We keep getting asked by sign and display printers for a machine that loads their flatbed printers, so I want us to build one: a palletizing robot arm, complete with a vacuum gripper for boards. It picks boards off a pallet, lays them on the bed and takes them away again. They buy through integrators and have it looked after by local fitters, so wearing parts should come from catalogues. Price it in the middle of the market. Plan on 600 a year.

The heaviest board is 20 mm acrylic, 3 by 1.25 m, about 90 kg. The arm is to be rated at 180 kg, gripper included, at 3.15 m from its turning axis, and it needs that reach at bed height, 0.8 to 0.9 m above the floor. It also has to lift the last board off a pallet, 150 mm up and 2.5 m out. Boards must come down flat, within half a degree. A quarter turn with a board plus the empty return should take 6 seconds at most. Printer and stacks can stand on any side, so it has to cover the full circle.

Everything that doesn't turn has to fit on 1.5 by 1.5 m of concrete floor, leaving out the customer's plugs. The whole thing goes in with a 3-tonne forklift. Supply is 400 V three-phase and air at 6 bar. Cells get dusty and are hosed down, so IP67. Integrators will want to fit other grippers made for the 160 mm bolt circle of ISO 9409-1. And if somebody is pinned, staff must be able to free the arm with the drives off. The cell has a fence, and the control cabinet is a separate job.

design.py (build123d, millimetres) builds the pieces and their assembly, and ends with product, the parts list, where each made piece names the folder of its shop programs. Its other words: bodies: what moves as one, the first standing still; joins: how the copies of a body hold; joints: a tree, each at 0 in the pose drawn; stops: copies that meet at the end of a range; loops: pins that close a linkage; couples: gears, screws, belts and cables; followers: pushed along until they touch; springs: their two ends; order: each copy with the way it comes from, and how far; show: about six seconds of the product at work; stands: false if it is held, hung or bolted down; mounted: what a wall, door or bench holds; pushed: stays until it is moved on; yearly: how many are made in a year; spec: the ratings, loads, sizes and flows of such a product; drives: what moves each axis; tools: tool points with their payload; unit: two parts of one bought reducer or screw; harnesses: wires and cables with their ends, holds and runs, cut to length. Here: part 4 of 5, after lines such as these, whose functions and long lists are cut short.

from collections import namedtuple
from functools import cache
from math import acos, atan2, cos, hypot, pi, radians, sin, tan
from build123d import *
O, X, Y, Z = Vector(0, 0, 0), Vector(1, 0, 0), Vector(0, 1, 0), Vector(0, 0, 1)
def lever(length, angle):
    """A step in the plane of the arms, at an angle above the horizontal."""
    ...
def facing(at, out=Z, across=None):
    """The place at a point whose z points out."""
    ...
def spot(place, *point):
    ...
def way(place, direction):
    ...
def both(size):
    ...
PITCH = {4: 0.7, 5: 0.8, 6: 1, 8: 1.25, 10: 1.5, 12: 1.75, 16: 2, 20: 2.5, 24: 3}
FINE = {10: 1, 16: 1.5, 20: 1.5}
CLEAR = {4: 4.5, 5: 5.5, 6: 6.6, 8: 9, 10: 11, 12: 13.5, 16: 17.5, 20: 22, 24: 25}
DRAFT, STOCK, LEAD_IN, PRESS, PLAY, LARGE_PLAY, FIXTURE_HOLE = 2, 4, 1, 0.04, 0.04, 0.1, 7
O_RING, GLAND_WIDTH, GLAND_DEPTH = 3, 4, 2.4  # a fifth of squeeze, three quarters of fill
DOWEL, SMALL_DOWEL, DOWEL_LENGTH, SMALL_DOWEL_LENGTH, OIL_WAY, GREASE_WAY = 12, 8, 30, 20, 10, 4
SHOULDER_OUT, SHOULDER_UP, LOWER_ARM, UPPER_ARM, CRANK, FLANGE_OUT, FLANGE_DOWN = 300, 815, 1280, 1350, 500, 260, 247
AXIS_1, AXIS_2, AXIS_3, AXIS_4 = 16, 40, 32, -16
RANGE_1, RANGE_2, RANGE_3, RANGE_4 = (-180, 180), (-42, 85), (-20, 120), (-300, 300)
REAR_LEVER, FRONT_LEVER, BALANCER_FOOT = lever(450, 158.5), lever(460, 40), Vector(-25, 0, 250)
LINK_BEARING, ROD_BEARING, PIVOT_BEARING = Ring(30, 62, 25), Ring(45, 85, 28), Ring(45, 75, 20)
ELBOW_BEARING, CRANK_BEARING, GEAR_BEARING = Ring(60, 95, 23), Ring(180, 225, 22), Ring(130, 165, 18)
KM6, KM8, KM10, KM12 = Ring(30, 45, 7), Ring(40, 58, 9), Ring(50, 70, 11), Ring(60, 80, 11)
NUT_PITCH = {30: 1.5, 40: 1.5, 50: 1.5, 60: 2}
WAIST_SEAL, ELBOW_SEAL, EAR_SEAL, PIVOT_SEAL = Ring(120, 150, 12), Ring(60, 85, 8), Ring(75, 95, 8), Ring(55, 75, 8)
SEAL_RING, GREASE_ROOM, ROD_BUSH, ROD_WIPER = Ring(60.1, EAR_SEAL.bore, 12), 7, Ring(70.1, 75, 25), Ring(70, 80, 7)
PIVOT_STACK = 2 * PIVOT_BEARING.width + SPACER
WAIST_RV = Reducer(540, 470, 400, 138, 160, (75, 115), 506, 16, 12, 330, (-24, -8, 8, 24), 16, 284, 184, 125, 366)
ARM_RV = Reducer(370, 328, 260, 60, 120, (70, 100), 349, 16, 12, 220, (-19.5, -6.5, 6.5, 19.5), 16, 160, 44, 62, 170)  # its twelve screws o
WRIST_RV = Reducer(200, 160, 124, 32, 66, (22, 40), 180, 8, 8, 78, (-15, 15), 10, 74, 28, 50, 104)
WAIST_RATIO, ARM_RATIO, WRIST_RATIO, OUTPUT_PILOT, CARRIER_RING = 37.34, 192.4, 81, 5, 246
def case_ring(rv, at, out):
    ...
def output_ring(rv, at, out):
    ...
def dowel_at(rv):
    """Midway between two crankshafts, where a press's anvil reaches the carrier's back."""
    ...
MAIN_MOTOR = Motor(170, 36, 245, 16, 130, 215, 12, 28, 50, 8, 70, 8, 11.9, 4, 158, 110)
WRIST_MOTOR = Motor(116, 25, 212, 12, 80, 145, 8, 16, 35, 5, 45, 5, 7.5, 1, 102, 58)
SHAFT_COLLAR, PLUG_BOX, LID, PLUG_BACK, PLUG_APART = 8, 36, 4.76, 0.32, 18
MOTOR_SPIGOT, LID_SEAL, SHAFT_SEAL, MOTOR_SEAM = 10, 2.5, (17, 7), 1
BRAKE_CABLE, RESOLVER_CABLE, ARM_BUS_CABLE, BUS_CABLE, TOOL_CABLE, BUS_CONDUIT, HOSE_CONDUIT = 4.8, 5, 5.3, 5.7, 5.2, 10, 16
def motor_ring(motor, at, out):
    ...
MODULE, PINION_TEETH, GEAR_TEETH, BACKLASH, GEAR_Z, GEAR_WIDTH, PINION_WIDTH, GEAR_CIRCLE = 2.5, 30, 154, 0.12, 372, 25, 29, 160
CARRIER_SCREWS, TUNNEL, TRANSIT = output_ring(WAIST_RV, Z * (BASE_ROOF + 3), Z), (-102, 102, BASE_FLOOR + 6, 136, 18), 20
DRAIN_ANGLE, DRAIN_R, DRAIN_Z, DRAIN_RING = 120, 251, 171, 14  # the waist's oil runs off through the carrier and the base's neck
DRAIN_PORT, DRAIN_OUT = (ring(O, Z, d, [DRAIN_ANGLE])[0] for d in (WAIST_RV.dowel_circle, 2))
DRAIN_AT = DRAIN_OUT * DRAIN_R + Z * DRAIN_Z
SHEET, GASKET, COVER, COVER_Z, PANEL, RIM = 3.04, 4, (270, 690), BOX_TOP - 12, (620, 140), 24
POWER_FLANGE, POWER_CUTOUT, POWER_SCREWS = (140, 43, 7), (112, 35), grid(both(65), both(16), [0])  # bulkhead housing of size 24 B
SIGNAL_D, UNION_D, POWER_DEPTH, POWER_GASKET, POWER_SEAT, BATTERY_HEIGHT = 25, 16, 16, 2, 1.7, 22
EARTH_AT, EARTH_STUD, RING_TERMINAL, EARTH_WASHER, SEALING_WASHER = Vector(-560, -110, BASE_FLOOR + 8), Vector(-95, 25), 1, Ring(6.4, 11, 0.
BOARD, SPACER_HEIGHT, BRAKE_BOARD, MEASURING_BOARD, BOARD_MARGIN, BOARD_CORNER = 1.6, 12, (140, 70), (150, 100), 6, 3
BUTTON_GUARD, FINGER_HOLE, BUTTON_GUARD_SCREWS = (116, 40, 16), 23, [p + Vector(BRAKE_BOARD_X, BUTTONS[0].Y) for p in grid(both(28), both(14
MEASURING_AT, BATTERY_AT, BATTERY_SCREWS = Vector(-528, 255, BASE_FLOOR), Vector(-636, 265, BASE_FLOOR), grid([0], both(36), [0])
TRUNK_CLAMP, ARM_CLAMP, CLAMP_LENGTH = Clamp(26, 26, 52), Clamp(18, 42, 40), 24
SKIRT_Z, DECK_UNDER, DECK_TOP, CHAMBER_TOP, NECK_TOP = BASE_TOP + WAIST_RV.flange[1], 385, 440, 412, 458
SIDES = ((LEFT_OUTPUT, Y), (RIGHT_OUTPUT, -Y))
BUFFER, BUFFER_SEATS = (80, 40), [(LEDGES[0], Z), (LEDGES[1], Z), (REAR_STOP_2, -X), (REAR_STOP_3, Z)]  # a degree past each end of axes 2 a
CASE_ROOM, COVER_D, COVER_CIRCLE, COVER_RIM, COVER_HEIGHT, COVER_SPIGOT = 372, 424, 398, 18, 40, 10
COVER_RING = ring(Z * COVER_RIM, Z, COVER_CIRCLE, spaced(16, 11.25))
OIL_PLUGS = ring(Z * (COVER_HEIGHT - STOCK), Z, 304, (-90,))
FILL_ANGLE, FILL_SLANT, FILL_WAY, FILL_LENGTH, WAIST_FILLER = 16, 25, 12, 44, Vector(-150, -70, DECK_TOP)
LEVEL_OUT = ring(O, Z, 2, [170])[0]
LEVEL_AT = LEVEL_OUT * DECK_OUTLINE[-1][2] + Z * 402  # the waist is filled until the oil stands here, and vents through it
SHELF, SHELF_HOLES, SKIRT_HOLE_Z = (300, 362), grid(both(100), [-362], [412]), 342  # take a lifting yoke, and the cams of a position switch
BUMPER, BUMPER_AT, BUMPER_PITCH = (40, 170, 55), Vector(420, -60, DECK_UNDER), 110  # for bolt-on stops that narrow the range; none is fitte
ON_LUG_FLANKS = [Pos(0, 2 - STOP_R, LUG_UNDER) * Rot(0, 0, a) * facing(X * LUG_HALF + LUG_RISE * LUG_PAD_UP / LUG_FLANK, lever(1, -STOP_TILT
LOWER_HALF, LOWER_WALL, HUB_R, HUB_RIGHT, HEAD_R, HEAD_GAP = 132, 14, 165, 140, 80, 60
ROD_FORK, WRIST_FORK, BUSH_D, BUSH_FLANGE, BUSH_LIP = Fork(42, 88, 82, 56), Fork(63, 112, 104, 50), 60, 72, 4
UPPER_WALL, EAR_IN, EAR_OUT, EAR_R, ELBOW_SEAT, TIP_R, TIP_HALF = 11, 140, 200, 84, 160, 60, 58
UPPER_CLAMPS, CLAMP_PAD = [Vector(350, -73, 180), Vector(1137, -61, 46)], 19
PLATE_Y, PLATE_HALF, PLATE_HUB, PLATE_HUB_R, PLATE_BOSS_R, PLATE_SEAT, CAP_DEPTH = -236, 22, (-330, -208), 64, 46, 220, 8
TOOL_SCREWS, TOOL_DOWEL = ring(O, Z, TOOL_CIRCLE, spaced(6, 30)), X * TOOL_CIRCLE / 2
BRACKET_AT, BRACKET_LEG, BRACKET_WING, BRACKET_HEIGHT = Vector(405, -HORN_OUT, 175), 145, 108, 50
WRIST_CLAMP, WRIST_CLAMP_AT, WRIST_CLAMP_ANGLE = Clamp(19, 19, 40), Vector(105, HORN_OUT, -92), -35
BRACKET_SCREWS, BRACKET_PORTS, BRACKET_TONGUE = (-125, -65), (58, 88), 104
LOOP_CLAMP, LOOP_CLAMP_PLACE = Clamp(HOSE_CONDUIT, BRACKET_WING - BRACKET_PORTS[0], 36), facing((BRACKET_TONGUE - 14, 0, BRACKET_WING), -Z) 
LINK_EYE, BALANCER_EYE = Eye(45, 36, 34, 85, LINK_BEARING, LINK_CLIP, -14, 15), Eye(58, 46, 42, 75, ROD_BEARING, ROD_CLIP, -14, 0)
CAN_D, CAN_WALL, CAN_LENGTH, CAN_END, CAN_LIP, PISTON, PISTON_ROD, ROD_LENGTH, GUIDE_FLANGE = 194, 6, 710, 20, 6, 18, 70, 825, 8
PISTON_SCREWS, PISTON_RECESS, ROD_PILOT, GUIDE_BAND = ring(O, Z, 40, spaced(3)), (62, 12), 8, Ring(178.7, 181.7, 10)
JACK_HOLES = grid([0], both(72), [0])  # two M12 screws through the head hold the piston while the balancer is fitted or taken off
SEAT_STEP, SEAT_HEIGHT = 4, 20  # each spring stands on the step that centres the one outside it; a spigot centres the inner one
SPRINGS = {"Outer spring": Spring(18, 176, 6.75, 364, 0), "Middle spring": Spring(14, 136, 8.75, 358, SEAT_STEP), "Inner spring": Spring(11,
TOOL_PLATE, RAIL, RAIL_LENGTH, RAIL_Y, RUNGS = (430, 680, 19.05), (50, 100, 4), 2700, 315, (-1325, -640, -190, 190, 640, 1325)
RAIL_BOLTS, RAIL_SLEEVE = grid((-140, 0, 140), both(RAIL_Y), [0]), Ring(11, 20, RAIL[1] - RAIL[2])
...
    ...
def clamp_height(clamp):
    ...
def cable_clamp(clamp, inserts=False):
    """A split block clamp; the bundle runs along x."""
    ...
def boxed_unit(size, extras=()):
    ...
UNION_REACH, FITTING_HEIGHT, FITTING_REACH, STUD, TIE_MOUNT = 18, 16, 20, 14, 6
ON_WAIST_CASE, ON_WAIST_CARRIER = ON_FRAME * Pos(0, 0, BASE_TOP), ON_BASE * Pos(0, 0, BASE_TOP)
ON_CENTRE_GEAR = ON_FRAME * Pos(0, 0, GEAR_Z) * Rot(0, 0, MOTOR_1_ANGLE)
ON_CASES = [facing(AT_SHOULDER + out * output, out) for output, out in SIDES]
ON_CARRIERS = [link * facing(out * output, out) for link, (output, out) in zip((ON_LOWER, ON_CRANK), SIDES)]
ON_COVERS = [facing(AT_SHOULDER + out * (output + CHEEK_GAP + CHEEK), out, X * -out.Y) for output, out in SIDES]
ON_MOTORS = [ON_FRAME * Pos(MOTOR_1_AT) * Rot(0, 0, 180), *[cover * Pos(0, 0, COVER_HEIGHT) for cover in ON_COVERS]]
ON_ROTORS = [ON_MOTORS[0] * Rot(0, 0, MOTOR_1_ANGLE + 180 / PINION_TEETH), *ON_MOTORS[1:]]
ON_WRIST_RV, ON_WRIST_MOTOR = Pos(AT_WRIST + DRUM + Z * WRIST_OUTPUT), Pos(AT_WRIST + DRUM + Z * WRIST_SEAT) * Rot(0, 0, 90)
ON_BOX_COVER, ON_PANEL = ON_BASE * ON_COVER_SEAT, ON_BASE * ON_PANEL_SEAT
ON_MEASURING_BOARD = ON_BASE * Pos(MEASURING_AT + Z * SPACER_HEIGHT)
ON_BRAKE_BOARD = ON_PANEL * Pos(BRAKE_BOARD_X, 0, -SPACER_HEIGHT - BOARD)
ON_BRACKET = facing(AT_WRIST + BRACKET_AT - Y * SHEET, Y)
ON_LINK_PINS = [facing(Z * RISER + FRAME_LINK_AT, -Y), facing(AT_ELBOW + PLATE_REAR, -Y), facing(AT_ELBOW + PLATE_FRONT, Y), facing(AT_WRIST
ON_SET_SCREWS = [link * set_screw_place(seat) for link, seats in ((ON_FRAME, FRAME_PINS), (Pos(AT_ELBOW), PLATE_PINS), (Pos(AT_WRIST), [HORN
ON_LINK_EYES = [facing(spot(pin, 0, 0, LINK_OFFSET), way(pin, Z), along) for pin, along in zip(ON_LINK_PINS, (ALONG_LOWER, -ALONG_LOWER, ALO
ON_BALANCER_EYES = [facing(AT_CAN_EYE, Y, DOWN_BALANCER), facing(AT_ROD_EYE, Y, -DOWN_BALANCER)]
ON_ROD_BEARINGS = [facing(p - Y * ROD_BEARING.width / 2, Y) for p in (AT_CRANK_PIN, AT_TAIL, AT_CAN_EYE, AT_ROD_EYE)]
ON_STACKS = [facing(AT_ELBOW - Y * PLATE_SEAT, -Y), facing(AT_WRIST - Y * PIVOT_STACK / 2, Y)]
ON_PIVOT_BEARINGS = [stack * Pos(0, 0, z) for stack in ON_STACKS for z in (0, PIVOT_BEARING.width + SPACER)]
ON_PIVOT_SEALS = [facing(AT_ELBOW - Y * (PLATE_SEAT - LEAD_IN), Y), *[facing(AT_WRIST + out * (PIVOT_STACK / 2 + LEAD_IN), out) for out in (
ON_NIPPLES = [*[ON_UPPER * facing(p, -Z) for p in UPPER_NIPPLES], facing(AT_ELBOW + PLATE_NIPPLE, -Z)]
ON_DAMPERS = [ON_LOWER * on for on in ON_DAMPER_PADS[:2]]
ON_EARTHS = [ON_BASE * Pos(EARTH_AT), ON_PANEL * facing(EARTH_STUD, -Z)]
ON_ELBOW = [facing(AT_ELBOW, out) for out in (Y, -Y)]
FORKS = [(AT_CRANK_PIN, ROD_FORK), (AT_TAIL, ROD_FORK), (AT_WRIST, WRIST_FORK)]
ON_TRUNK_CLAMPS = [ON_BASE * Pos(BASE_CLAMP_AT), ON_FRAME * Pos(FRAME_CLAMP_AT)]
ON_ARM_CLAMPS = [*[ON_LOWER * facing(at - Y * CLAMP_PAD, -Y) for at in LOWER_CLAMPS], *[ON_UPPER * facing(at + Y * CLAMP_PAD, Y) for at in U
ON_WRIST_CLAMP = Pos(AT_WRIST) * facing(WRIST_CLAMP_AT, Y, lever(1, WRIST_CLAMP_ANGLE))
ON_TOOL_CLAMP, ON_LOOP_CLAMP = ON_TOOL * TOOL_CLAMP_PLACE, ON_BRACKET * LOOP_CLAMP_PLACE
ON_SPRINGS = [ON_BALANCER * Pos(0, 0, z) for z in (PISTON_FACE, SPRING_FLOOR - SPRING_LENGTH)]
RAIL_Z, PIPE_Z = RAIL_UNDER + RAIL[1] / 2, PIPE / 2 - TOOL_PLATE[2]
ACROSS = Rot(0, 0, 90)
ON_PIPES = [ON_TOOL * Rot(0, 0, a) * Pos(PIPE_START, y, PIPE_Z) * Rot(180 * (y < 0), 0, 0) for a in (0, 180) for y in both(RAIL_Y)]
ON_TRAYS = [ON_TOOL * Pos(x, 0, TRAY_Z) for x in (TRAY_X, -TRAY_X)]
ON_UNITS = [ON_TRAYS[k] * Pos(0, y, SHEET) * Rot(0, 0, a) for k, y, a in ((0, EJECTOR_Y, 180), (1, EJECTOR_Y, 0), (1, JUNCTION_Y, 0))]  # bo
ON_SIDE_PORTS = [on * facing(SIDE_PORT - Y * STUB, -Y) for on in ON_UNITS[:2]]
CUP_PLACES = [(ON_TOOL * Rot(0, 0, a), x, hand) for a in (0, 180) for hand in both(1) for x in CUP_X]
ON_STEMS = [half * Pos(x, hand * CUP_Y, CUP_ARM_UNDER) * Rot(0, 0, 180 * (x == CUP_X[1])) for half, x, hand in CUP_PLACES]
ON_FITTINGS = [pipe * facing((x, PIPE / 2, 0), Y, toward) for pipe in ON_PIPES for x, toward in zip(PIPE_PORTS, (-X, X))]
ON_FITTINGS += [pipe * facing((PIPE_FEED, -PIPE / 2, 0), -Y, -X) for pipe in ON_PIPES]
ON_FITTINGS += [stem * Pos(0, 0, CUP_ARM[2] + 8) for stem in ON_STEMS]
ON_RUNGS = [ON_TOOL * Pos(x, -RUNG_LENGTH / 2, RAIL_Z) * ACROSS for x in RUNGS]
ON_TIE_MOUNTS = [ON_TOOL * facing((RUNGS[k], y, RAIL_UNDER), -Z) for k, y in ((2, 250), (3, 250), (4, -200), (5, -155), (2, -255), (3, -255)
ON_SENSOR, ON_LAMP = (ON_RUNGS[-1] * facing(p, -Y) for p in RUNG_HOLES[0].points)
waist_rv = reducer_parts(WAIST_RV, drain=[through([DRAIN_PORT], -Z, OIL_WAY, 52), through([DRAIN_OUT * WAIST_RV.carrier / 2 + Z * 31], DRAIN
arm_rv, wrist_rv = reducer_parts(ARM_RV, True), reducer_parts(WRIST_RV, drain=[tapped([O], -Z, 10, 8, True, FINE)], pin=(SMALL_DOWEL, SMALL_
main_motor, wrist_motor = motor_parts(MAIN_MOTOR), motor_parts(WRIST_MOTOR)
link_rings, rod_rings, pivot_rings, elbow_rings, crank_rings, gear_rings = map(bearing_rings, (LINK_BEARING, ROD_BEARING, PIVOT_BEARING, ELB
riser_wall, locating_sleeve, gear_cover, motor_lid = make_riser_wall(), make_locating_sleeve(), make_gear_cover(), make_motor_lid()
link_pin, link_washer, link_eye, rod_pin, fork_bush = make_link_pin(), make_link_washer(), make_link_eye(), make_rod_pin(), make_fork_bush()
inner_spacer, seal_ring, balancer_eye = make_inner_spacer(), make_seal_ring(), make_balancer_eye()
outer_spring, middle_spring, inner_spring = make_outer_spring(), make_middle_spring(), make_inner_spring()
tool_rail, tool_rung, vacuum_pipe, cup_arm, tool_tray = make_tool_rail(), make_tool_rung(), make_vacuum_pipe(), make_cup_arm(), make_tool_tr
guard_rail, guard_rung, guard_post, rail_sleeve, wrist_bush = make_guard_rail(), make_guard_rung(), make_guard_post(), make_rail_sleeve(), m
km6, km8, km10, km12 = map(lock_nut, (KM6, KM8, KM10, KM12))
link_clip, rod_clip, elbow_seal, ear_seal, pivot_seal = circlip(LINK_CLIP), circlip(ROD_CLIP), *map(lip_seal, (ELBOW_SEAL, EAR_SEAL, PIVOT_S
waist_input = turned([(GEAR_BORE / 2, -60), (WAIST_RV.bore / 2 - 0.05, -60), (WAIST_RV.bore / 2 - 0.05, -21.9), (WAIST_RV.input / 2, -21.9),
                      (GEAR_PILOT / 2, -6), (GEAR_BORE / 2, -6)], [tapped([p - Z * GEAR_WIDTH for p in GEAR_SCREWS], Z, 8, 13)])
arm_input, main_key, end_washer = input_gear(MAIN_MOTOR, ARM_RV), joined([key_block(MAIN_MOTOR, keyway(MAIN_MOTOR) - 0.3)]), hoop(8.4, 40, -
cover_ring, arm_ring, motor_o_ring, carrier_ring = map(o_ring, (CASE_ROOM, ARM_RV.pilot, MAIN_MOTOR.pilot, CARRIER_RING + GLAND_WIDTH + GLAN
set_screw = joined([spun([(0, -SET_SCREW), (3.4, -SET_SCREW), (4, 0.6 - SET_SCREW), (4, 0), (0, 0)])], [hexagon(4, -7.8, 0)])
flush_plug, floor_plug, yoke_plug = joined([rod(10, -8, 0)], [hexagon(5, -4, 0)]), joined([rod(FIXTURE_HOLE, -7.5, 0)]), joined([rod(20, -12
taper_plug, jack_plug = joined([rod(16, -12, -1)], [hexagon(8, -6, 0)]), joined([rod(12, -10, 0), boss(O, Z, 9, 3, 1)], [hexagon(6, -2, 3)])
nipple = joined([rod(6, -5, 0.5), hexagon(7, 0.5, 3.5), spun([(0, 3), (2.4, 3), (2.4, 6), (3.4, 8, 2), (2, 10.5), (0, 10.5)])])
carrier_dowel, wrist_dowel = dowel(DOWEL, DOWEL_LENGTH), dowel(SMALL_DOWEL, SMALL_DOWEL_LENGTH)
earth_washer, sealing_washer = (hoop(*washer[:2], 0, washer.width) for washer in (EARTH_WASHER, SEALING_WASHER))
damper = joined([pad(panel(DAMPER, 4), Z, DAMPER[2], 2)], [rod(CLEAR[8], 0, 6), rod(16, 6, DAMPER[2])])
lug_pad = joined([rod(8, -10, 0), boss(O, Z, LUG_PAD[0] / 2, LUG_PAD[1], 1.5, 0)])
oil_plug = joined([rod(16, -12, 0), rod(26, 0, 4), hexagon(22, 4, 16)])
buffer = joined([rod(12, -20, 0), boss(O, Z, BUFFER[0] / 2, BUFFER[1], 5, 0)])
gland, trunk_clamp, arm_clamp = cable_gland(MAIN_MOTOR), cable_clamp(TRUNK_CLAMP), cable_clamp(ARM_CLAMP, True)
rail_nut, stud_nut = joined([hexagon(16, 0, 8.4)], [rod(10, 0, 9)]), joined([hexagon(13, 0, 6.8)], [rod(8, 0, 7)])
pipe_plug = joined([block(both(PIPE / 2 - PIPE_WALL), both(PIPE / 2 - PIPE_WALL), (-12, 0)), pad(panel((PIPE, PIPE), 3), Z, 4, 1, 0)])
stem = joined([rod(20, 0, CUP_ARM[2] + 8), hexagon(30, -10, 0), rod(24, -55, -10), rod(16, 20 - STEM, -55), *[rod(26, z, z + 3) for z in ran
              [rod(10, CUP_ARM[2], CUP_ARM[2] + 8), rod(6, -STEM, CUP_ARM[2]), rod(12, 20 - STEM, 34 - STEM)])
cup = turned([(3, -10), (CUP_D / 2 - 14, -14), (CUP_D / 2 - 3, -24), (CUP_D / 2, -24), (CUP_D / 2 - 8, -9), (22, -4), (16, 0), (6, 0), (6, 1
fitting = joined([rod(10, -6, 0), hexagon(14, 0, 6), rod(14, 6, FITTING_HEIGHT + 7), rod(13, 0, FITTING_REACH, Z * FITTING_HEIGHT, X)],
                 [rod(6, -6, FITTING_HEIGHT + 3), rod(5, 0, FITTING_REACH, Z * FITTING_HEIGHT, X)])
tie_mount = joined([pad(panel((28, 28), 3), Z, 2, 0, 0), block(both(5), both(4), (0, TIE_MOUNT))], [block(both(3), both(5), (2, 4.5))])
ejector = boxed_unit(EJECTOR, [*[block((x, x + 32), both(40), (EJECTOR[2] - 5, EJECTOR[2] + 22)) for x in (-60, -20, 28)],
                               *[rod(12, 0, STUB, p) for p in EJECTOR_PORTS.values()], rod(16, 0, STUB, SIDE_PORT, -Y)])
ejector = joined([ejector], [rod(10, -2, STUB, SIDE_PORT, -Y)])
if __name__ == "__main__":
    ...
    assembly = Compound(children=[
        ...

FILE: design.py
        ON_PANEL * Pos(BUTTON_GUARD_AT + Z * SHEET) * make_button_guard(),  # Button guard-1
        ON_BASE * Pos(BATTERY_AT) * joined([plate(panel((56, 86), 4), 2, [(BATTERY_SCREWS, CLEAR[4])]), pad(panel((54, 54), 6), Z, BATTERY_HEIGHT, 5, 0)]),  # Battery-1
        *[on * Pos(0, 0, RING_TERMINAL) * earth_washer for on in ON_EARTHS],  # Earth washer
        ON_EARTHS[0] * Pos(0, 0, RING_TERMINAL + EARTH_WASHER.width) * button_screw(6, 12),  # Earth screw-1
        ON_EARTHS[1] * Pos(0, 0, -SHEET) * turned([(0, 0), (3, 0), (3, 15.4), (2.4, 16), (0, 16)]),  # Earth stud-1
        ON_EARTHS[1] * Pos(0, 0, RING_TERMINAL + EARTH_WASHER.width) * joined([hexagon(10, 0, 5.2)], [rod(6, 0, 6)]),  # Earth nut-1
        *[ON_MEASURING_BOARD * Pos(p + Z * BOARD) * button_screw(4, 6) for p in board_holes(MEASURING_BOARD)],  # Board screw
        *[ON_BRAKE_BOARD * facing(p, -Z) * button_screw(4, 6) for p in board_holes(BRAKE_BOARD)],  # Board screw
        *[ON_PANEL * Pos(p + Z * SHEET) * sealing_washer for p in BRAKE_SPACERS],  # Sealing washer
        *[ON_PANEL * facing(p, -Z) * sealing_washer for p in BUTTON_GUARD_SCREWS],  # Sealing washer
        *[ON_PANEL * facing(p - Z * SEALING_WASHER.width, -Z) * button_screw(4, 12) for p in BUTTON_GUARD_SCREWS],  # Button guard screw
        *[ON_PANEL * Pos(p + Z * (SHEET + SEALING_WASHER.width)) * button_screw(4, 8) for p in BRAKE_SPACERS],  # Panel screw
        *[ON_BASE * Pos(BATTERY_AT + p + Z * 2) * button_screw(4, 8) for p in BATTERY_SCREWS],  # Panel screw
        ON_WAIST_CARRIER * make_cable_sleeve(),  # Cable sleeve-1
        ON_WAIST_CARRIER * Pos(0, 0, SLEEVE_COLLAR[1] / 2) * o_ring(SLEEVE_COLLAR[0]),  # Sleeve O-ring-1
        ON_WAIST_CASE * waist_rv[0],  # Waist case-1
        ON_WAIST_CASE * Pos(0, 0, WAIST_RV.gland) * o_ring(WAIST_RV.pilot),  # Waist O-ring-1
        ON_WAIST_CARRIER * waist_rv[1],  # Waist carrier-1
        *[ON_WAIST_CASE * at * waist_rv[2] for at in main_bearings(WAIST_RV)],  # Waist main bearing
        ON_WAIST_CASE * waist_rv[3],  # Waist output seal-1
        ON_WAIST_CARRIER * waist_rv[4],  # Waist first disc-1
        ON_WAIST_CARRIER * waist_rv[5],  # Waist second disc-1
        *[ON_WAIST_CARRIER * at * waist_rv[6] for at in crankshafts(WAIST_RV)],  # Waist crankshaft
        ON_CENTRE_GEAR * waist_input,  # Waist input gear-1
        ON_CENTRE_GEAR * make_centre_gear(),  # Centre gear-1
        *[ON_CENTRE_GEAR * Pos(p) * cap_screw(8, 35) for p in GEAR_SCREWS],  # Gear screw
        ON_FRAME * Pos(0, 0, CHAMBER_TOP) * gear_rings[0],  # Gear bearing inner-1
        ON_FRAME * Pos(0, 0, CHAMBER_TOP) * gear_rings[1],  # Gear bearing outer-1
        ON_FRAME * Pos(0, 0, NECK_TOP - WAIST_SEAL.width) * lip_seal(WAIST_SEAL),  # Sleeve seal-1
        *[ON_BASE * facing(p, -Z) * cap_screw(16, 60) for p in CARRIER_SCREWS],  # Waist carrier screw
        *[on * Pos(dowel_at(rv) - Z * DOWEL_LENGTH / 2) * carrier_dowel for on, rv in zip([ON_WAIST_CARRIER, *ON_CARRIERS], (WAIST_RV, ARM_RV, ARM_RV))],  # Carrier dowel
        ON_WAIST_CARRIER * Pos(DRAIN_PORT - Z * GLAND_DEPTH / 2) * o_ring(DRAIN_RING + GLAND_WIDTH + GLAND_DEPTH),  # Drain O-ring-1
        *[on * taper_plug for on in (ON_BASE * facing(DRAIN_AT, DRAIN_OUT, Z), ON_FRAME * facing(LEVEL_AT, LEVEL_OUT, Z))],  # Waist oil plug
        *[ON_WAIST_CASE * facing(p, -Z) * cap_screw(12, 60) for p in case_ring(WAIST_RV, Z * WAIST_RV.flange[0], Z)],  # Waist case screw
        ON_FRAME * make_frame(),  # Frame-1
        ON_FRAME * Pos(BUMPER_AT - Vector(0, BUMPER[1], BUMPER[2]) / 2) * ACROSS * make_stop_block(),  # Stop block-1
        *[ON_FRAME * facing(BUMPER_AT + Vector(0, y, -BUMPER[2]), -Z) * cap_screw(10, 70) for y in both(BUMPER_PITCH / 2)],  # Stop screw
        *[facing(AT_SHOULDER + p, out) * buffer for p, out in BUFFER_SEATS],  # Buffer
        *[ON_FRAME * facing(p, -Y) * yoke_plug for p in SHELF_HOLES],  # Yoke plug
        *[on * flush_plug for on in (ON_FRAME * Pos(WAIST_FILLER), facing(AT_WRIST + WRIST_FILLER - X, X), ON_WRIST_RV * facing(O, -Z))],  # Flush plug
        *[on * set_screw for on in ON_SET_SCREWS],  # Set screw
        *[on * arm_rv[0] for on in ON_CASES],  # Arm case
        *[on * Pos(0, 0, ARM_RV.gland) * arm_ring for on in ON_CASES],  # Arm O-ring
        *[on * Pos(0, 0, -GLAND_DEPTH / 2) * carrier_ring for on in ON_CARRIERS],  # Carrier O-ring
        *[on * arm_rv[1] for on in ON_CARRIERS],  # Arm carrier
        *[on * at * arm_rv[2] for on in ON_CASES for at in main_bearings(ARM_RV)],  # Arm main bearing
        *[on * arm_rv[3] for on in ON_CASES],  # Arm output seal
        *[on * arm_rv[4] for on in ON_CARRIERS],  # Arm first disc
        *[on * arm_rv[5] for on in ON_CARRIERS],  # Arm second disc
        *[on * at * arm_rv[6] for on in ON_CARRIERS for at in crankshafts(ARM_RV)],  # Arm crankshaft
        *[on * arm_input for on in ON_ROTORS[1:]],  # Arm input gear
        *[on * Pos(p) * cap_screw(12, 50) for on in ON_CASES for p in case_ring(ARM_RV, Z * ARM_RV.flange[1], Z)],  # Arm case screw
        *[on * Pos(p) * cap_screw(16, 150) for on in ON_CARRIERS for p in output_ring(ARM_RV, Z * ARM_RV.height, Z)],  # Arm carrier screw
        *[on * gear_cover for on in ON_COVERS],  # Gear cover
        *[on * Pos(0, 0, -COVER_SPIGOT / 2) * cover_ring for on in ON_COVERS],  # Cover O-ring
        *[on * Pos(p) * cap_screw(10, 35) for on in ON_COVERS for p in COVER_RING],  # Cover screw
        *[on * Pos(p) * oil_plug for on in ON_COVERS for p in OIL_PLUGS],  # Oil plug
        *[ON_FRAME * on * taper_plug for on in ON_FILLERS],  # Filler plug
        *[on * main_motor[0] for on in ON_MOTORS],  # Motor case
        *[on * main_motor[1] for on in ON_MOTORS],  # Motor stator

        *[on * main_motor[2] for on in ON_ROTORS],  # Motor rotor
        *[on * at * main_motor[3] for on in ON_MOTORS for at in motor_bearings(MAIN_MOTOR)],  # Motor bearing
        *[on * main_motor[4] for on in ON_MOTORS],  # Motor brake
        *[on * main_motor[5] for on in ON_MOTORS],  # Motor brake disc
        *[on * main_motor[6] for on in ON_MOTORS],  # Motor resolver
        *[on * Pos(0, 0, MAIN_MOTOR.length - 0.8 * LID_SEAL) * main_motor[7] for on in ON_MOTORS],  # Motor lid seal
        *[on * main_motor[8] for on in ON_MOTORS],  # Motor shaft seal
        *[on * Pos(0, 0, -MOTOR_SPIGOT / 2) * motor_o_ring for on in ON_MOTORS],  # Motor O-ring
        *[on * main_key for on in ON_ROTORS],  # Motor key
        ON_ROTORS[0] * make_waist_pinion(),  # Waist pinion-1
        *[on * Pos(0, 0, -MAIN_MOTOR.pinion) * end_washer for on in ON_MOTORS],  # Pinion washer
        *[on * facing(Z * -(MAIN_MOTOR.pinion + 3), -Z) * cap_screw(8, 40) for on in ON_MOTORS],  # Pinion screw
        *[on * Pos(p) * cap_screw(12, 30) for on in ON_MOTORS for p in motor_ring(MAIN_MOTOR, Z * MAIN_MOTOR.flange, Z)],  # Motor screw
        *[on * Pos(0, 0, MAIN_MOTOR.length) * motor_lid for on in ON_MOTORS],  # Motor lid
        *[on * Pos(p + Z * (MAIN_MOTOR.length + LID)) * button_screw(5, 12) for on in ON_MOTORS for p in lid_screws(MAIN_MOTOR)],  # Lid screw
        *[on * motor_gland(MAIN_MOTOR) * gland for on in ON_MOTORS],  # Motor gland
        ON_LOWER * make_lower_arm(),  # Lower arm-1
        *[on * damper for on in ON_DAMPERS],  # Damper
        *[ON_FRAME * on * lug_pad for on in ON_LUG_FLANKS],  # Lug pad
        *[on * Pos(0, 0, 6) * button_screw(8, 16) for on in ON_DAMPERS],  # Damper screw
        ON_CRANK * make_crank(),  # Crank-1
        *[facing(AT_SHOULDER - Y * (JOURNAL_END + y), -Y) * crank_rings[0] for y in (0, CRANK_BEARING.width)],  # Crank bearing inner
        *[facing(AT_SHOULDER - Y * (JOURNAL_END + y), -Y) * crank_rings[1] for y in (0, CRANK_BEARING.width)],  # Crank bearing outer
        Pos(AT_CRANK_PIN) * LOWER_TURN * make_drive_rod(),  # Drive rod-1
        ON_UPPER * make_upper_arm(),  # Upper arm-1
        ON_ELBOW[0] * make_left_elbow_shaft(),  # Left elbow shaft-1
        ON_ELBOW[1] * make_right_elbow_shaft(),  # Right elbow shaft-1
        *[on * Pos(0, 0, ELBOW_SEAT) * elbow_rings[0] for on in ON_ELBOW],  # Elbow bearing inner
        *[on * Pos(0, 0, ELBOW_SEAT) * elbow_rings[1] for on in ON_ELBOW],  # Elbow bearing outer
        *[on * Pos(0, 0, ELBOW_SEAT - ELBOW_SEAL.width - GREASE_ROOM) * elbow_seal for on in ON_ELBOW],  # Elbow seal
        *[on * Pos(0, 0, HEAD_GAP - KM10.width) * km10 for on in ON_ELBOW],  # Shaft nut
        *[on * Pos(0, 0, ELBOW_NUT - SEAL_RING.width) * seal_ring for on in ON_ELBOW],  # Seal ring
        *[on * Pos(0, 0, ELBOW_NUT - LEAD_IN - EAR_SEAL.width) * ear_seal for on in ON_ELBOW],  # Ear seal
        *[on * nipple for on in ON_NIPPLES],  # Grease nipple
        *[on * Pos(0, 0, ELBOW_NUT) * km12 for on in ON_ELBOW],  # Elbow nut
        *[facing(at + out * fork.seat, -out) * fork_bush for at, fork in FORKS[:2] for out in (Y, -Y)],  # Fork bush
        *[facing(AT_WRIST + out * WRIST_FORK.seat, -out) * wrist_bush for out in (Y, -Y)],  # Wrist bush
        *[facing(at, Y) * rod_pin for at, fork in FORKS[:2]],  # Rod pin
        facing(AT_WRIST, Y) * make_wrist_pin(),  # Wrist pin-1
        *[facing(at + Y * (fork.seat + BUSH_LIP), Y) * km8 for at, fork in FORKS],  # Pivot nut
        *[on * Pos(0, 0, ROD_BEARING.width) * km8 for on in ON_ROD_BEARINGS[2:]],  # Pivot nut
        ON_STACKS[0] * Pos(0, 0, PIVOT_STACK) * km8,  # Pivot nut
        *[on * rod_rings[0] for on in ON_ROD_BEARINGS],  # Rod bearing inner
        *[on * rod_rings[1] for on in ON_ROD_BEARINGS],  # Rod bearing outer
        *[on * Pos(0, 0, ROD_BEARING.width) * rod_clip for on in ON_ROD_BEARINGS],  # Large circlip
        *[on * pivot_rings[0] for on in ON_PIVOT_BEARINGS],  # Pivot bearing inner
        *[on * pivot_rings[1] for on in ON_PIVOT_BEARINGS],  # Pivot bearing outer
        *[on * Pos(0, 0, PIVOT_BEARING.width) * inner_spacer for on in ON_STACKS],  # Inner spacer
        *[on * pivot_seal for on in ON_PIVOT_SEALS],  # Pivot seal
        Pos(AT_ELBOW) * make_elbow_plate(),  # Elbow plate-1
        ON_ELBOW[1] * Pos(0, 0, -PLATE_HUB[0]) * make_elbow_cap(),  # Elbow cap-1
        *[on * link_pin for on in ON_LINK_PINS],  # Link pin
        *[on * link_eye for on in ON_LINK_EYES],  # Link eye
        *[on * Pos(0, 0, LINK_COLLAR) * link_rings[0] for on in ON_LINK_PINS],  # Link bearing inner
        *[on * Pos(0, 0, LINK_COLLAR) * link_rings[1] for on in ON_LINK_PINS],  # Link bearing outer
        *[on * Pos(0, 0, LINK_COLLAR + LINK_BEARING.width) * link_clip for on in ON_LINK_PINS],  # Small circlip
        *[on * facing(Z * LINK_NUT, -Z) * link_washer for on in ON_LINK_PINS],  # Link washer
        *[on * Pos(0, 0, LINK_NUT) * km6 for on in ON_LINK_PINS],  # Link nut
        ON_LINK_EYES[0] * facing(X * LINK_EYE.length, X) * make_lower_link_tube(),  # Lower link tube-1
        ON_LINK_EYES[2] * facing(X * LINK_EYE.length, X) * make_upper_link_tube(),  # Upper link tube-1
        ON_FRAME * facing(FRAME_BALANCER_AT, Y) * make_balancer_pin(),  # Balancer pin-1
        *[on * balancer_eye for on in ON_BALANCER_EYES],  # Balancer eye
        ON_BALANCER * Pos(0, 0, BALANCER_EYE.length) * make_can_head(),  # Can head-1
        ON_BALANCER * Pos(0, 0, CAN_TOP) * make_balancer_can(),  # Balancer can-1
        *[ON_BALANCER * facing(p + Z * BALANCER_EYE.length, -Z) * jack_plug for p in JACK_HOLES],  # Jack plug
        ON_BALANCER * facing(Z * (SPRING_FLOOR + CAN_END), -Z) * make_can_bottom(),  # Can bottom-1
        ON_BALANCER * Pos(0, 0, SPRING_FLOOR + CAN_END - ROD_WIPER.width - LEAD_IN) * hoop(*ROD_BUSH[:2], -ROD_BUSH.width, 0),  # Rod bush-1
        ON_BALANCER * facing(Z * (SPRING_FLOOR + CAN_END), -Z) * turned(sleeve(*ROD_WIPER[:2], 0, ROD_WIPER.width, LEAD_IN)),  # Rod wiper-1
        ON_BALANCER * Pos(0, 0, PISTON_FACE + PISTON_WEB[1]) * make_piston_rod(),  # Piston rod-1
        ON_BALANCER * Pos(0, 0, PISTON_FACE) * make_piston(),  # Piston-1
        ON_BALANCER * Pos(0, 0, PISTON_FACE - PISTON / 2) * hoop(*GUIDE_BAND[:2], *both(GUIDE_BAND.width / 2)),  # Guide band-1
        *[ON_BALANCER * facing(p + Z * (PISTON_FACE + PISTON_WEB[0]), -Z) * cap_screw(12, 40) for p in PISTON_SCREWS],  # Piston screw
        ON_BALANCER * Pos(0, 0, (PISTON_FACE + SPRING_FLOOR) / 2) * make_spring_guide(),  # Spring guide-1
        *[on * outer_spring for on in ON_SPRINGS],  # Outer spring
        *[on * Pos(0, 0, SEAT_STEP) * middle_spring for on in ON_SPRINGS],  # Middle spring
        *[on * Pos(0, 0, 2 * SEAT_STEP) * inner_spring for on in ON_SPRINGS],  # Inner spring
        Pos(AT_WRIST) * make_wrist_housing(),  # Wrist housing-1
        ON_WRIST_RV * wrist_rv[0],  # Wrist case-1
        ON_WRIST_RV * Pos(0, 0, WRIST_RV.gland) * o_ring(WRIST_RV.pilot),  # Wrist O-ring-1
        ON_WRIST_RV * Rot(0, 0, AXIS_4) * wrist_rv[1],  # Wrist carrier-1
        *[ON_WRIST_RV * at * wrist_rv[2] for at in main_bearings(WRIST_RV)],  # Wrist main bearing
        ON_WRIST_RV * wrist_rv[3],  # Wrist output seal-1
        ON_WRIST_RV * Rot(0, 0, AXIS_4) * wrist_rv[4],  # Wrist first disc-1
        ON_WRIST_RV * Rot(0, 0, AXIS_4) * wrist_rv[5],  # Wrist second disc-1
        *[ON_WRIST_RV * Rot(0, 0, AXIS_4) * at * wrist_rv[6] for at in crankshafts(WRIST_RV)],  # Wrist crankshaft
        ON_WRIST_MOTOR * input_gear(WRIST_MOTOR, WRIST_RV),  # Wrist input gear-1
        *[ON_WRIST_RV * facing(p, -Z) * cap_screw(8, 35) for p in case_ring(WRIST_RV, Z * WRIST_RV.flange[0], Z)],  # Wrist case screw
        ON_WRIST_MOTOR * wrist_motor[0],  # Wrist motor case-1
        ON_WRIST_MOTOR * wrist_motor[1],  # Wrist motor stator-1
        ON_WRIST_MOTOR * wrist_motor[2],  # Wrist motor rotor-1
        *[ON_WRIST_MOTOR * at * wrist_motor[3] for at in motor_bearings(WRIST_MOTOR)],  # Wrist motor bearing
        ON_WRIST_MOTOR * wrist_motor[4],  # Wrist motor brake-1
        ON_WRIST_MOTOR * wrist_motor[5],  # Wrist motor brake disc-1
        ON_WRIST_MOTOR * wrist_motor[6],  # Wrist motor resolver-1
        ON_WRIST_MOTOR * Pos(0, 0, WRIST_MOTOR.length - 0.8 * LID_SEAL) * wrist_motor[7],  # Wrist motor lid seal-1
        ON_WRIST_MOTOR * wrist_motor[8],  # Wrist motor shaft seal-1
        ON_WRIST_MOTOR * Pos(0, 0, -MOTOR_SPIGOT / 2) * o_ring(WRIST_MOTOR.pilot),  # Wrist motor O-ring-1
        ON_WRIST_MOTOR * joined([key_block(WRIST_MOTOR, keyway(WRIST_MOTOR) - 0.3)]),  # Wrist motor key-1
        ON_WRIST_MOTOR * Pos(0, 0, -WRIST_MOTOR.pinion) * hoop(5.3, 25, -2, 0),  # Wrist pinion washer-1
        ON_WRIST_MOTOR * facing(Z * -(WRIST_MOTOR.pinion + 2), -Z) * cap_screw(5, 25),  # Wrist pinion screw-1
        *[ON_WRIST_MOTOR * Pos(p) * cap_screw(8, 25) for p in motor_ring(WRIST_MOTOR, Z * WRIST_MOTOR.flange, Z)],  # Wrist motor screw
        ON_WRIST_MOTOR * Pos(0, 0, WRIST_MOTOR.length) * make_wrist_motor_lid(),  # Wrist motor lid-1
        *[ON_WRIST_MOTOR * Pos(p + Z * (WRIST_MOTOR.length + LID)) * button_screw(5, 12) for p in lid_screws(WRIST_MOTOR)],  # Lid screw
        ON_WRIST_MOTOR * motor_gland(WRIST_MOTOR) * cable_gland(WRIST_MOTOR),  # Wrist motor gland-1
        ON_BRACKET * make_hose_bracket(),  # Hose bracket-1
        *[ON_BRACKET * facing(X * x, -Z) * button_screw(8, 20) for x in BRACKET_SCREWS],  # Bracket screw
        *[on * trunk_clamp for on in ON_TRUNK_CLAMPS],  # Trunk clamp
        *[on * Pos(p + Z * clamp_height(TRUNK_CLAMP)) * cap_screw(6, 55) for on in ON_TRUNK_CLAMPS for p in clamp_screws(TRUNK_CLAMP, Pos(O))],  # Trunk clamp screw
        *[on * arm_clamp for on in ON_ARM_CLAMPS],  # Arm clamp
        *[on * facing(p - Z * CLAMP_PAD, -Z) * button_screw(6, 30) for on in ON_ARM_CLAMPS for p in clamp_screws(ARM_CLAMP, Pos(O))],  # Arm clamp screw
        ON_WRIST_CLAMP * cable_clamp(WRIST_CLAMP),  # Wrist clamp-1
        ON_TOOL_CLAMP * joined([cable_clamp(TOOL_CLAMP)], [rod(BUS_CONDUIT, *both(CLAMP_LENGTH), SECOND_BORE, X)]),  # Tool clamp-1
        *[on * Pos(p + Z * clamp_height(clamp)) * cap_screw(6, 45) for on, clamp in ((ON_WRIST_CLAMP, WRIST_CLAMP), (ON_TOOL_CLAMP, TOOL_CLAMP)) for p in clamp_screws(clamp, Pos(O))],  # Clamp screw
        ON_LOOP_CLAMP * joined([cable_clamp(LOOP_CLAMP, True)], [rod(BUS_CONDUIT, *both(CLAMP_LENGTH), Z * (BRACKET_WING - BRACKET_PORTS[1]), X)]),  # Loop clamp-1
        *[ON_LOOP_CLAMP * facing(p - Z * SHEET, -Z) * button_screw(6, 12) for p in clamp_screws(LOOP_CLAMP, Pos(O))],  # Loop clamp screw
        ON_TOOL * make_tool_flange(),  # Tool flange-1
        *[ON_TOOL * facing(p, -Z) * cap_screw(10, 25) for p in FLANGE_SCREWS],  # Flange screw
        ON_TOOL * Pos(dowel_at(WRIST_RV) + Z * (FLANGE_HEIGHT - SMALL_DOWEL_LENGTH / 2)) * wrist_dowel,  # Wrist dowel-1
        ON_TOOL * Pos(TOOL_DOWEL - Z * DOWEL_LENGTH / 2) * dowel(DOWEL, DOWEL_LENGTH),  # Flange dowel-1
        ON_TOOL * Pos(0, 0, -TOOL_PLATE[2]) * make_tool_plate(),  # Tool plate-1
        *[ON_TOOL * facing(p - Z * TOOL_PLATE[2], -Z) * cap_screw(12, 35) for p in TOOL_SCREWS],  # Tool screw
        *[ON_TOOL * Pos(-RAIL_LENGTH / 2, y, RAIL_Z) * tool_rail for y in both(RAIL_Y)],  # Tool rail
        *[on * tool_rung for on in ON_RUNGS],  # Tool rung
        *[ON_TOOL * Pos(p + Z * RAIL_UNDER) * rail_sleeve for p in RAIL_BOLTS],  # Rail sleeve
        *[ON_TOOL * Pos(p) * cap_screw(10, 130) for p in RAIL_BOLTS],  # Rail screw
        *[ON_TOOL * facing(p + Z * RAIL_UNDER, -Z) * rail_nut for p in RAIL_BOLTS],  # Rail nut
        *[on * vacuum_pipe for on in ON_PIPES],  # Vacuum pipe
        *[on * facing(X * x, out) * pipe_plug for on in ON_PIPES for x, out in ((0, -X), (PIPE_LENGTH, X))],  # Pipe plug
        *[half * Pos(x, hand * (RAIL_Y + RAIL[0] / 2), CUP_ARM_UNDER + CUP_ARM[2] / 2) * Rot(0, 0, 90 * hand) * cup_arm for half, x, hand in CUP_PLACES],  # Cup arm
        *[on * stem for on in ON_STEMS],  # Cup stem
        *[on * Pos(0, 0, 20 - STEM) * cup for on in ON_STEMS],  # Suction cup
        *[on * fitting for on in ON_FITTINGS],  # Hose fitting
        *[ON_TOOL * Pos(x, y, RAIL_UNDER) * Rot(0, 90, 0) * guard_post for x in GUARD_X for y in both(RAIL_Y)],  # Guard post
        *[ON_TOOL * Pos(x, -GUARD_WIDTH / 2, GUARD_Z) * ACROSS * guard_rung for x in GUARD_X],  # Guard rung
        *[ON_TOOL * Pos(-GUARD_LENGTH / 2, y, GUARD_Z) * guard_rail for y in both(GUARD_Y)],  # Guard rail
        *[on * tool_tray for on in ON_TRAYS],  # Tool tray
        *[on * ejector for on in ON_UNITS[:2]],  # Ejector
        ON_SIDE_PORTS[0] * flush_plug,  # Blanking plug-1
        ON_SIDE_PORTS[1] * joined([rod(10, -8, 0), hexagon(17, 0, 6), rod(16, 6, LINK_FITTING)]),  # Link fitting-1
        ON_UNITS[2] * boxed_unit(JUNCTION, [rod(12, 0, STUB, p) for p in JUNCTION_PORTS]),  # Junction box-1
        *[on * facing(p - Z * SHEET, -Z) * button_screw(6, 12) for on in ON_UNITS for p in UNIT_SCREWS],  # Tray screw
        ON_SENSOR * joined([rod(8, -STUD, 0), pad(panel(SENSOR[1:], 5), Z, SENSOR[0], 3, 0)]),  # Panel sensor-1
        ON_LAMP * joined([rod(8, -STUD, 0), rod(LAMP_D, 0, 130)], [rod(LAMP_D - 8, 120, 130)]),  # Lamp body-1
        ON_LAMP * Pos(0, 0, 130) * turned([(0, -10), (LAMP_D / 2 - 4, -10), (LAMP_D / 2 - 4, 0), (LAMP_D / 2, 0), (LAMP_D / 2, 45, 22), (0, 45)]),  # Lamp dome-1
        *[on * facing(-Z * RAIL[2], -Z) * stud_nut for on in (ON_SENSOR, ON_LAMP)],  # Stud nut
        *[on * tie_mount for on in ON_TIE_MOUNTS],  # Tie mount
    ])


# ---------------------------------------------------------------- product

def named(name, *numbers):
    return [f"{name}-{k}" for k in numbers]


def batch(name, count, k=1):
    """The k-th lot of so many copies."""
    return named(name, *range((k - 1) * count + 1, k * count + 1))


def thread(d, start, end, male=False, pitch=None):
    return {"male": male, "d": d, "pitch": pitch or PITCH[d], "from": start, "to": end}


def tapped_threads(points, out, d, depth):
    return [thread(d, p, p - out * depth) for p in points]


def nut_threads(*threads):
    return {"threads": [thread(nut.bore, Z * start, Z * end, True, NUT_PITCH[nut.bore]) for nut, start, end in threads]}


def made(material, finish, *names, **more):
    return {name: {"folder": name.lower().replace(" ", "_"), "material": material, "finish": finish, **more} for name in names}


def bought(what, grams, finish="steel", material="steel", **more):
    return {"bought": what, "grams": grams, "finish": finish, "material": material, **more}


def bearing_pieces(name, what, grams):
    return {f"{name} bearing inner": bought(what, 0.35 * grams), f"{name} bearing outer": bought(what, 0.65 * grams)}


def nut_piece(size, nut, grams, finish="steel"):
    # Each is set with thread-locking compound
    return bought(f"slotted nut KM{size}", grams, finish, threads=[thread(nut.bore, O, Z * nut.width, pitch=NUT_PITCH[nut.bore])])


def reducer_pieces(name, what, kg, threads=()):
    shares = {"case": 300, "carrier": 405, "main bearing": 35, "output seal": 3, "first disc": 75, "second disc": 75, "crankshaft": 20, "input gear": 8, "O-ring": 0.15}
    pieces = {f"{name} {part}": bought(what, kg * share) for part, share in shares.items()}
    pieces[f"{name} case"]["finish"] = WHITE
    pieces[f"{name} carrier"].update(finish=WHITE, threads=threads)
    for part in ("output seal", "O-ring"):
        pieces[f"{name} {part}"].update(finish="black rubber", material="rubber NBR")
    return pieces


def motor_pieces(name, what, motor, kg):
    shares = {"case": 200, "stator": 410, "rotor": 210, "bearing": 15, "brake": 120, "brake disc": 18, "resolver": 10, "key": 0.5, "lid seal": 0.2, "shaft seal": 0.6, "O-ring": 0.2}
    pieces = {f"{name} {part}": bought(what, kg * share) for part, share in shares.items()}
    gland_place = motor_gland(motor)
    pieces[f"{name} case"].update(finish=WHITE, material="aluminium", threads=[*tapped_threads([p + Z * motor.length for p in lid_screws(motor)], Z, 5, 10),
                                                                              thread(25, gland_place.position, spot(gland_place, 0, 0, -7), pitch=1.5)])
    pieces[f"{name} stator"]["finish"] = "copper"
    for part in ("lid seal", "shaft seal", "O-ring"):
        pieces[f"{name} {part}"].update(finish="black rubber", material="rubber NBR")
    pieces[f"{name} rotor"]["threads"] = tapped_threads([-Z * motor.shaft_length], -Z, motor.end_screw, 22)
    pieces[f"{name} gland"] = bought(f"split cable gland M25, IP68, with a slit insert for three cables of {motor.cable}, {BRAKE_CABLE} and {RESOLVER_CABLE}", 60, "nickel", "brass", threads=[thread(25, O, -Z * 8, True, 1.5)])
    return pieces


def case_side(name, k=1):
    return [f"{name} case-{k}", *batch(f"{name} main bearing", 2, k), f"{name} output seal-{k}", f"{name} O-ring-{k}"]


def carrier_side(name, k=1):
    return [f"{name} carrier-{k}", f"{name} first disc-{k}", f"{name} second disc-{k}", *batch(f"{name} crankshaft", 3, k)]


def stator_side(name, k=1):
    return [f"{name} {part}-{k}" for part in ("case", "stator", "brake", "resolver", "lid seal", "shaft seal", "O-ring")] + batch(f"{name} bearing", 2, k)


def rotor_side(name, k=1):
    return [f"{name} {part}-{k}" for part in ("rotor", "brake disc", "key")]


def rings(name, k):
    return [f"{name} bearing inner-{k}", f"{name} bearing outer-{k}"]


def link_pivot(k):
    return [f"Link {part}-{k}" for part in ("pin", "bearing inner", "washer", "nut")]


def link_ends(*numbers):
    return [f"{part}-{k}" for k in numbers for part in ("Link eye", "Link bearing outer", "Small circlip")]


def fork_pivot(k):
    return [*(batch("Fork bush", 2, k) if k < len(FORKS) else batch("Wrist bush", 2)), f"Pivot nut-{k}"]


def hinge(name, on, moves, at, axis=Y, **more):
    return {"name": name, "type": "hinge", "on": on, "moves": moves, "at": at, "axis": axis, **more}


def from_pose(limits, drawn):
    return [limit - drawn for limit in limits]

def put(copies, source=None, travel=100):
    return {"put": [copies] if isinstance(copies, str) else copies, **({"from": source, "travel": travel} if source else {})}


def group(name, *steps):
    return {"group": name, "steps": list(steps)}


def fit_motor(k, pinion):
    out = way(ON_MOTORS[k - 1], Z)
    return [group(f"motor {k}", put(stator_side("Motor", k) + rotor_side("Motor", k)), put(pinion, -out), put(f"Pinion washer-{k}", -out), put(f"Pinion screw-{k}", -out)),
            put(f"@motor {k}", out, 700), put(batch("Motor screw", 4, k), out, 300)]


def fit_arm_reducer(k):
    """The carrier is tightened first, so that the case finds its own middle in the cheek."""
    out = SIDES[k - 1][1]
    return [group(f"reducer {k}", put(case_side("Arm", k) + carrier_side("Arm", k)), put(f"Carrier dowel-{k + 1}", -out)), put(f"@reducer {k}", out, 300),
            put(batch("Arm carrier screw", 12, k), out, 250), put(batch("Arm case screw", ARM_RV.screws, k), out, 150),
            group(f"cover {k}", put(f"Gear cover-{k}"), put(f"Cover O-ring-{k}", -out, 30), put(f"Oil plug-{k}", out)),
            put(f"@cover {k}", out, 200), put(batch("Cover screw", 16, k), out), *fit_motor(k + 1, f"Arm input gear-{k}")]


def fit_stack(k, out):
    return [put(rings("Pivot", 2 * k - 1), -out), put(f"Pivot seal-{k}", -out), put(f"Inner spacer-{k}", out, 150), put(rings("Pivot", 2 * k), out)]


def fit_fork(k, pin):
    left, right, nut = fork_pivot(k)
    return [put(left, Y, 80), put(right, -Y, 80), put(pin, -Y, 240), put(nut, Y, 30)]


def fit_each(places, *names):
    return [put(f"{name}-{k}", way(on, Z), 25) for k, on in enumerate(places, 1) for name in names]


def fit_nipples(*numbers):
    return [put(f"Grease nipple-{k}", way(ON_NIPPLES[k - 1], Z), 30) for k in numbers]


def build_link(name, tube_copy, along, *ends):
    outs = [way(ON_LINK_PINS[k - 1], Z) for k in ends]
    return group(name, put(tube_copy), put(f"Link eye-{ends[0]}", -along), put(f"Link eye-{ends[1]}", along),
                 *[step for k, out in zip(ends, outs) for step in (put(rings("Link", k), out), put(f"Small circlip-{k}", out))])


def lock_pins(*numbers):
    return [put(f"Set screw-{k}", way(ON_SET_SCREWS[k - 1], Z), 40) for k in numbers]


def close_link(k):
    out = way(ON_LINK_PINS[k - 1], Z)
    return [put(f"Link washer-{k}", out, 25), put(f"Link nut-{k}", out, 15)]


def fit_arm_clamp(k, link, *moves):
    return [{"put": [f"Arm clamp-{k}"], "path": [way(link, Vector(move)) for move in moves]}, put(batch("Arm clamp screw", 2, k), way(ON_ARM_CLAMPS[k - 1], -Z), 40)]


WHITE, BLACK, ALUMINIUM = "#dfe0da paint", "black paint", "aluminium"
REARWARD, TOOL_X, TOOL_Y = way(ON_BASE, -X), way(ON_TOOL, X), way(ON_TOOL, Y)
WAIST_REDUCER = f"hollow cycloidal reducer of the RV-500C class, {WAIST_RATIO}:1"
STROKE = from_pose((LOWER_ARM - BALANCER_FOOT.length, (lever(LOWER_ARM, 90 - RANGE_2[1]) - BALANCER_FOOT).length), BALANCER_LENGTH)

PIECES = {
    **made("ductile iron", WHITE, "Base", "Frame", "Lower arm", "Crank", "Drive rod", "Upper arm", "Gear cover"),
    **made("aluminium A356", WHITE, "Elbow plate", "Wrist housing"),
    **made("cast steel", WHITE, "Link eye", "Balancer eye"),
    **made("mild steel S235", BLACK, "Floor plate", "Riser wall", "Riser top", "Riser pad", "Stop block"),
    **made("mild steel S235", "#8f948c paint", "Box cover", "Connector plate", "Hose bracket"),
    **made("structural steel S355", WHITE, "Lower link tube", "Upper link tube", "Balancer can", "Can head", "Can bottom"),
    **made("structural steel S355", "chrome", "Piston rod"),
    **made("foam", "black rubber", "Cover gasket", "Connector gasket"),
    **made("aluminium 5052-H32", WHITE, "Motor lid", "Wrist motor lid"),
    **made("alloy steel 42CrMo4", "blackened steel", "Centre gear", "Waist pinion"),
    **made("alloy steel 42CrMo4", "zinc steel", "Link pin", **nut_threads(LINK_THREAD)),
    **made("alloy steel 42CrMo4", "zinc steel", "Balancer pin", **nut_threads(BALANCER_THREAD)),
    **made("alloy steel 42CrMo4", WHITE, "Rod pin", **nut_threads(fork_thread(ROD_FORK))),
    **made("alloy steel 42CrMo4", WHITE, "Wrist pin", **nut_threads(fork_thread(WRIST_FORK))),
    **made("alloy steel 42CrMo4", "zinc steel", "Left elbow shaft", **nut_threads(*elbow_threads(BALANCER_JOURNAL[1]))),
    **made("alloy steel 42CrMo4", "zinc steel", "Right elbow shaft", **nut_threads(*elbow_threads(PLATE_JOURNAL[1]))),
    **made("steel C45", "zinc steel", "Fork bush", "Wrist bush", "Seal ring", "Locating sleeve"),
    **made("steel C45", "steel", "Inner spacer"),
    **made("steel C45", WHITE, "Link washer"),
    **made("steel C45", "blackened steel", "Tool flange"),
    **made("alloy steel 42CrMo4", WHITE, "Stop pin"),
    **made("structural steel S355", "steel", "Piston"),
    **made("acetal (POM)", "#dfe0da plastic", "Elbow cap", "Cable sleeve", "Spring guide"),
    **made("spring steel", "blackened steel", *SPRINGS),
    **made("FR4", "green", "Measuring board", "Brake board"),
    **made("aluminium 6061-T6", ALUMINIUM, "Tool plate", "Tool rail", "Tool rung", "Cup arm", "Guard rail", "Guard rung", "Guard post", "Button guard"),
    **made("aluminium 5052-H32", ALUMINIUM, "Tool tray"),
    **made("aluminium 6063-T6", ALUMINIUM, "Vacuum pipe", "Rail sleeve"),
    **reducer_pieces("Waist", WAIST_REDUCER, 154, tapped_threads(output_ring(WAIST_RV, O, Z), -Z, 16, 28)),
    "Waist input gear": bought(WAIST_REDUCER, 3200, threads=tapped_threads([p - Z * GEAR_WIDTH for p in GEAR_SCREWS], Z, 8, 13)),
    **reducer_pieces("Arm", f"cycloidal reducer of the RV-450E class, {ARM_RATIO}:1", 66),
    **reducer_pieces("Wrist", f"cycloidal reducer of the RV-60N class, {WRIST_RATIO}:1", 9, [*tapped_threads(output_ring(WRIST_RV, O, Z), -Z, 10, 18), thread(10, O, Z * 6.6, pitch=FINE[10])]),
    **motor_pieces("Motor", "AC servo motor 400 V 7.5 kW at 3000 rpm, 28 N m at 20 A, 70 N m peak, 4500 rpm at most, with oil seal, 24 V brake, resolver and thermistor", MAIN_MOTOR, 25),
    **motor_pieces("Wrist motor", "AC servo motor 400 V 2.2 kW at 4100 rpm, 6 N m at 4.3 A, 15 N m peak, 4500 rpm at most, with oil seal, 24 V brake, resolver and thermistor", WRIST_MOTOR, 9),
    **bearing_pieces("Link", "sealed spherical roller bearing BS2-2206 30x62x25", 340),
    **bearing_pieces("Rod", "sealed spherical roller bearing BS2-2209 45x85x28", 660),
    **bearing_pieces("Pivot", "tapered roller bearing 32009 45x75x20", 340),
    **bearing_pieces("Elbow", "tapered roller bearing 32012 60x95x23", 590),
    **bearing_pieces("Crank", "ball bearing 61836-2RS C3 180x225x22", 2000),
    **bearing_pieces("Gear", "ball bearing 61826 C3 130x165x18", 930),
    "Link nut": nut_piece(6, KM6, 40, WHITE), "Pivot nut": nut_piece(8, KM8, 85), "Shaft nut": nut_piece(10, KM10, 140), "Elbow nut": nut_piece(12, KM12, 170),
    "Small circlip": bought("circlip DIN 472 62x2", 11, material="spring steel", flexible=True),
    "Large circlip": bought("circlip DIN 472 85x3", 30, material="spring steel", flexible=True),
    "Sleeve seal": bought("shaft seal 120x150x12", 110, "black rubber", "rubber NBR"),
    "Elbow seal": bought("shaft seal 60x85x8", 35, "black rubber", "rubber NBR"),
    "Ear seal": bought("shaft seal 75x95x8", 35, "black rubber", "rubber NBR"),
    "Pivot seal": bought("shaft seal 55x75x8", 28, "black rubber", "rubber NBR"),
    "Rod wiper": bought("metal-cased rod wiper 70x80x7", 25, "black rubber", "rubber NBR"),
    "Guide band": bought("guide band 10x1.5 of PTFE with bronze, cut from the roll", 26, "brown plastic", "PTFE", flexible=True),
    "Grease nipple": bought("grease nipple DIN 71412 A M6", 3, "zinc steel", threads=[thread(6, O, -Z * 5, True)]),
    "Drain O-ring": bought("O-ring 15x3 NBR", 0.5, "black rubber", "rubber NBR"),
    "Cover O-ring": bought("O-ring 366x3 NBR", 10, "black rubber", "rubber NBR"),
    "Carrier O-ring": bought("O-ring 245x3 NBR", 7, "black rubber", "rubber NBR"),
    "Sleeve O-ring": bought("O-ring 132x3 NBR", 4, "black rubber", "rubber NBR"),
    "Cable transit": bought("split cable transit block 204x114", 500, "black rubber", "rubber EPDM"),
    "Transit potting": bought("two-part polyurethane cable potting resin", 50, "grey rubber", "TPU"),  # it also fills the gaps between the cables
    "Floor plug": bought("expander plug 7", 2),
    "Oil plug": bought("magnetic drain plug M16x1.5 with sealing washer", 70, "blackened steel", threads=[thread(16, O, -Z * 12, True, FINE[16])]),
    "Filler plug": bought("taper plug DIN 906 M16x1.5", 14, WHITE, threads=[thread(16, -Z, -Z * 12, True, FINE[16])]),
    "Flush plug": bought("taper plug DIN 906 M10x1", 4, "zinc steel", threads=[thread(10, O, -Z * 8, True, FINE[10])]),  # filler of the waist; filler and drain of the wrist
    "Waist oil plug": bought("magnetic taper plug DIN 906 M16x1.5", 14, "zinc steel", threads=[thread(16, -Z, -Z * 12, True, FINE[16])]),
    "Jack plug": bought("vented screw plug M12", 2, "#dfe0da plastic", "PA6", threads=[thread(12, O, -Z * 10, True)]),
    "Yoke plug": bought("protective screw plug M20", 5, "black plastic", "PA6", threads=[thread(20, O, -Z * 12, True)]),
    "Damper": bought("elastomer pad 55x55x20 on a steel foot", 190, "black rubber", "rubber NBR"),
    "Lug pad": bought("polyurethane pad 55x10, 90 Shore A, on a steel foot with stud M8", 65, "white rubber", "TPU", threads=[thread(8, O, -Z * 10, True)]),
    "Stop dowel": bought("hardened pull dowel ISO 8735 20x90", 210),
    "Carrier dowel": bought("hardened dowel ISO 8734 12x30", 26),
    "Earth washer": bought("serrated lock washer DIN 6798 A 6.4", 0.4, "zinc steel"),
    "Buffer": bought("solid polyurethane buffer 80x40, 90 Shore A, 90 kN, with stud M12", 340, "white rubber", "TPU", threads=[thread(12, O, -Z * 20, True)]),
    "Floor anchor": bought("bonded floor anchor M24 with nut and washer", 400, "zinc steel"),
    "Power socket": bought("heavy-duty bulkhead socket 24 B, IP67, for wire of 0.5 to 8 mm2: three axial-screw modules of 3 poles 690 V 40 A for 2.5 mm2 at least, "
                           "two screw modules 500 V 16 A for 2.5 mm2 at most (3 poles for the wrist motor, 6 for brakes and thermistors), and an earth bar on the frame's leading PE contacts",
                           420, "grey paint", "aluminium", threads=tapped_threads(POWER_SCREWS, -Z, 4, 6.5)),
    "Socket gasket": bought("flange gasket for a housing 24 B", 5, "black rubber", "rubber NBR"),
    "Signal socket": bought("M23 bulkhead socket, 8 poles", 70, "nickel", "brass", threads=[thread(SIGNAL_D, O, -Z * UNION_REACH, True, 1.5)]),
    "Signal socket nut": bought("bulkhead nut M25x1.5", 10, "nickel", "brass", threads=[thread(SIGNAL_D, -Z * SHEET, -Z * (SHEET + 4), pitch=1.5)]),
    "User socket": bought("M12 bulkhead socket, 5 poles", 30, "nickel", "brass", threads=[thread(UNION_D, O, -Z * UNION_REACH, True, 1.5)]),
    "Air union": bought("push-in bulkhead union for hose of 10", 30, "#3b45b5 plastic", "brass", threads=[thread(UNION_D, O, -Z * UNION_REACH, True, 1.5)]),
    "Bulkhead seal": bought("flat seal 16x21x1.5 NBR", 0.3, "black rubber", "rubber NBR"),
    "Signal socket seal": bought("flat seal 25x30x1.5 NBR", 0.4, "black rubber", "rubber NBR"),
    "Bulkhead nut": bought("bulkhead nut M16x1.5", 6, "nickel", "brass", threads=[thread(UNION_D, -Z * SHEET, -Z * (SHEET + 4), pitch=1.5)]),
    "Board post": bought("hexagon spacer M4x12, male and female", 4, "brass", "brass", threads=[thread(4, O, -Z * 6, True), thread(4, Z * SPACER_HEIGHT, Z * 3)]),
    "Board spacer": bought("hexagon spacer M4x12, female", 4, "brass", "brass", threads=[thread(4, Z * SPACER_HEIGHT, O)]),
    "Button cap": bought("sealing cap for a push button, hole 16", 2, "black rubber", "silicone"),
    "Battery": bought("lithium battery pack 7.2 V 3.6 Ah in its case, with fuse, protection diode and lead", 80, "blue plastic", "ABS"),
    "Trunk clamp": bought("split block clamp for a bundle of 26", 50, "black plastic", "PP"),
    "Arm clamp": bought("split block clamp for a bundle of 18, on a tapped foot", 60, "black plastic", "PP", threads=tapped_threads(clamp_screws(ARM_CLAMP, Pos(O)), -Z, 6, 14)),
    "Wrist clamp": bought("split block clamp for a bundle of 19", 30, "black plastic", "PP"),
    "Tool clamp": bought("split block clamp for conduits of 16 and 10", 30, "black plastic", "PP"),
    "Loop clamp": bought("split block clamp for conduits of 16 and 10, on a tapped foot", 70, "black plastic", "PP", threads=tapped_threads(clamp_screws(LOOP_CLAMP, Pos(O)), -Z, 6, 14)),
    "Tie mount": bought("adhesive cable tie mount 28x28", 2, "white plastic", "PA6"),
    "Pipe plug": bought("ribbed sealing plug for square tube 40x4", 12, "grey plastic", "TPE"),
    "Cup stem": bought("spring plunger M20x1.5 for a suction cup", 420,
                       threads=[thread(20, O, Z * (CUP_ARM[2] + 8), True, FINE[20]), thread(10, Z * (CUP_ARM[2] + 8), Z * CUP_ARM[2], pitch=FINE[10]), thread(12, Z * (20 - STEM), Z * (34 - STEM))]),
    "Suction cup": bought("flat suction cup 150 with nipple M12", 260, "white rubber", "silicone", threads=[thread(12, O, Z * 12, True)]),
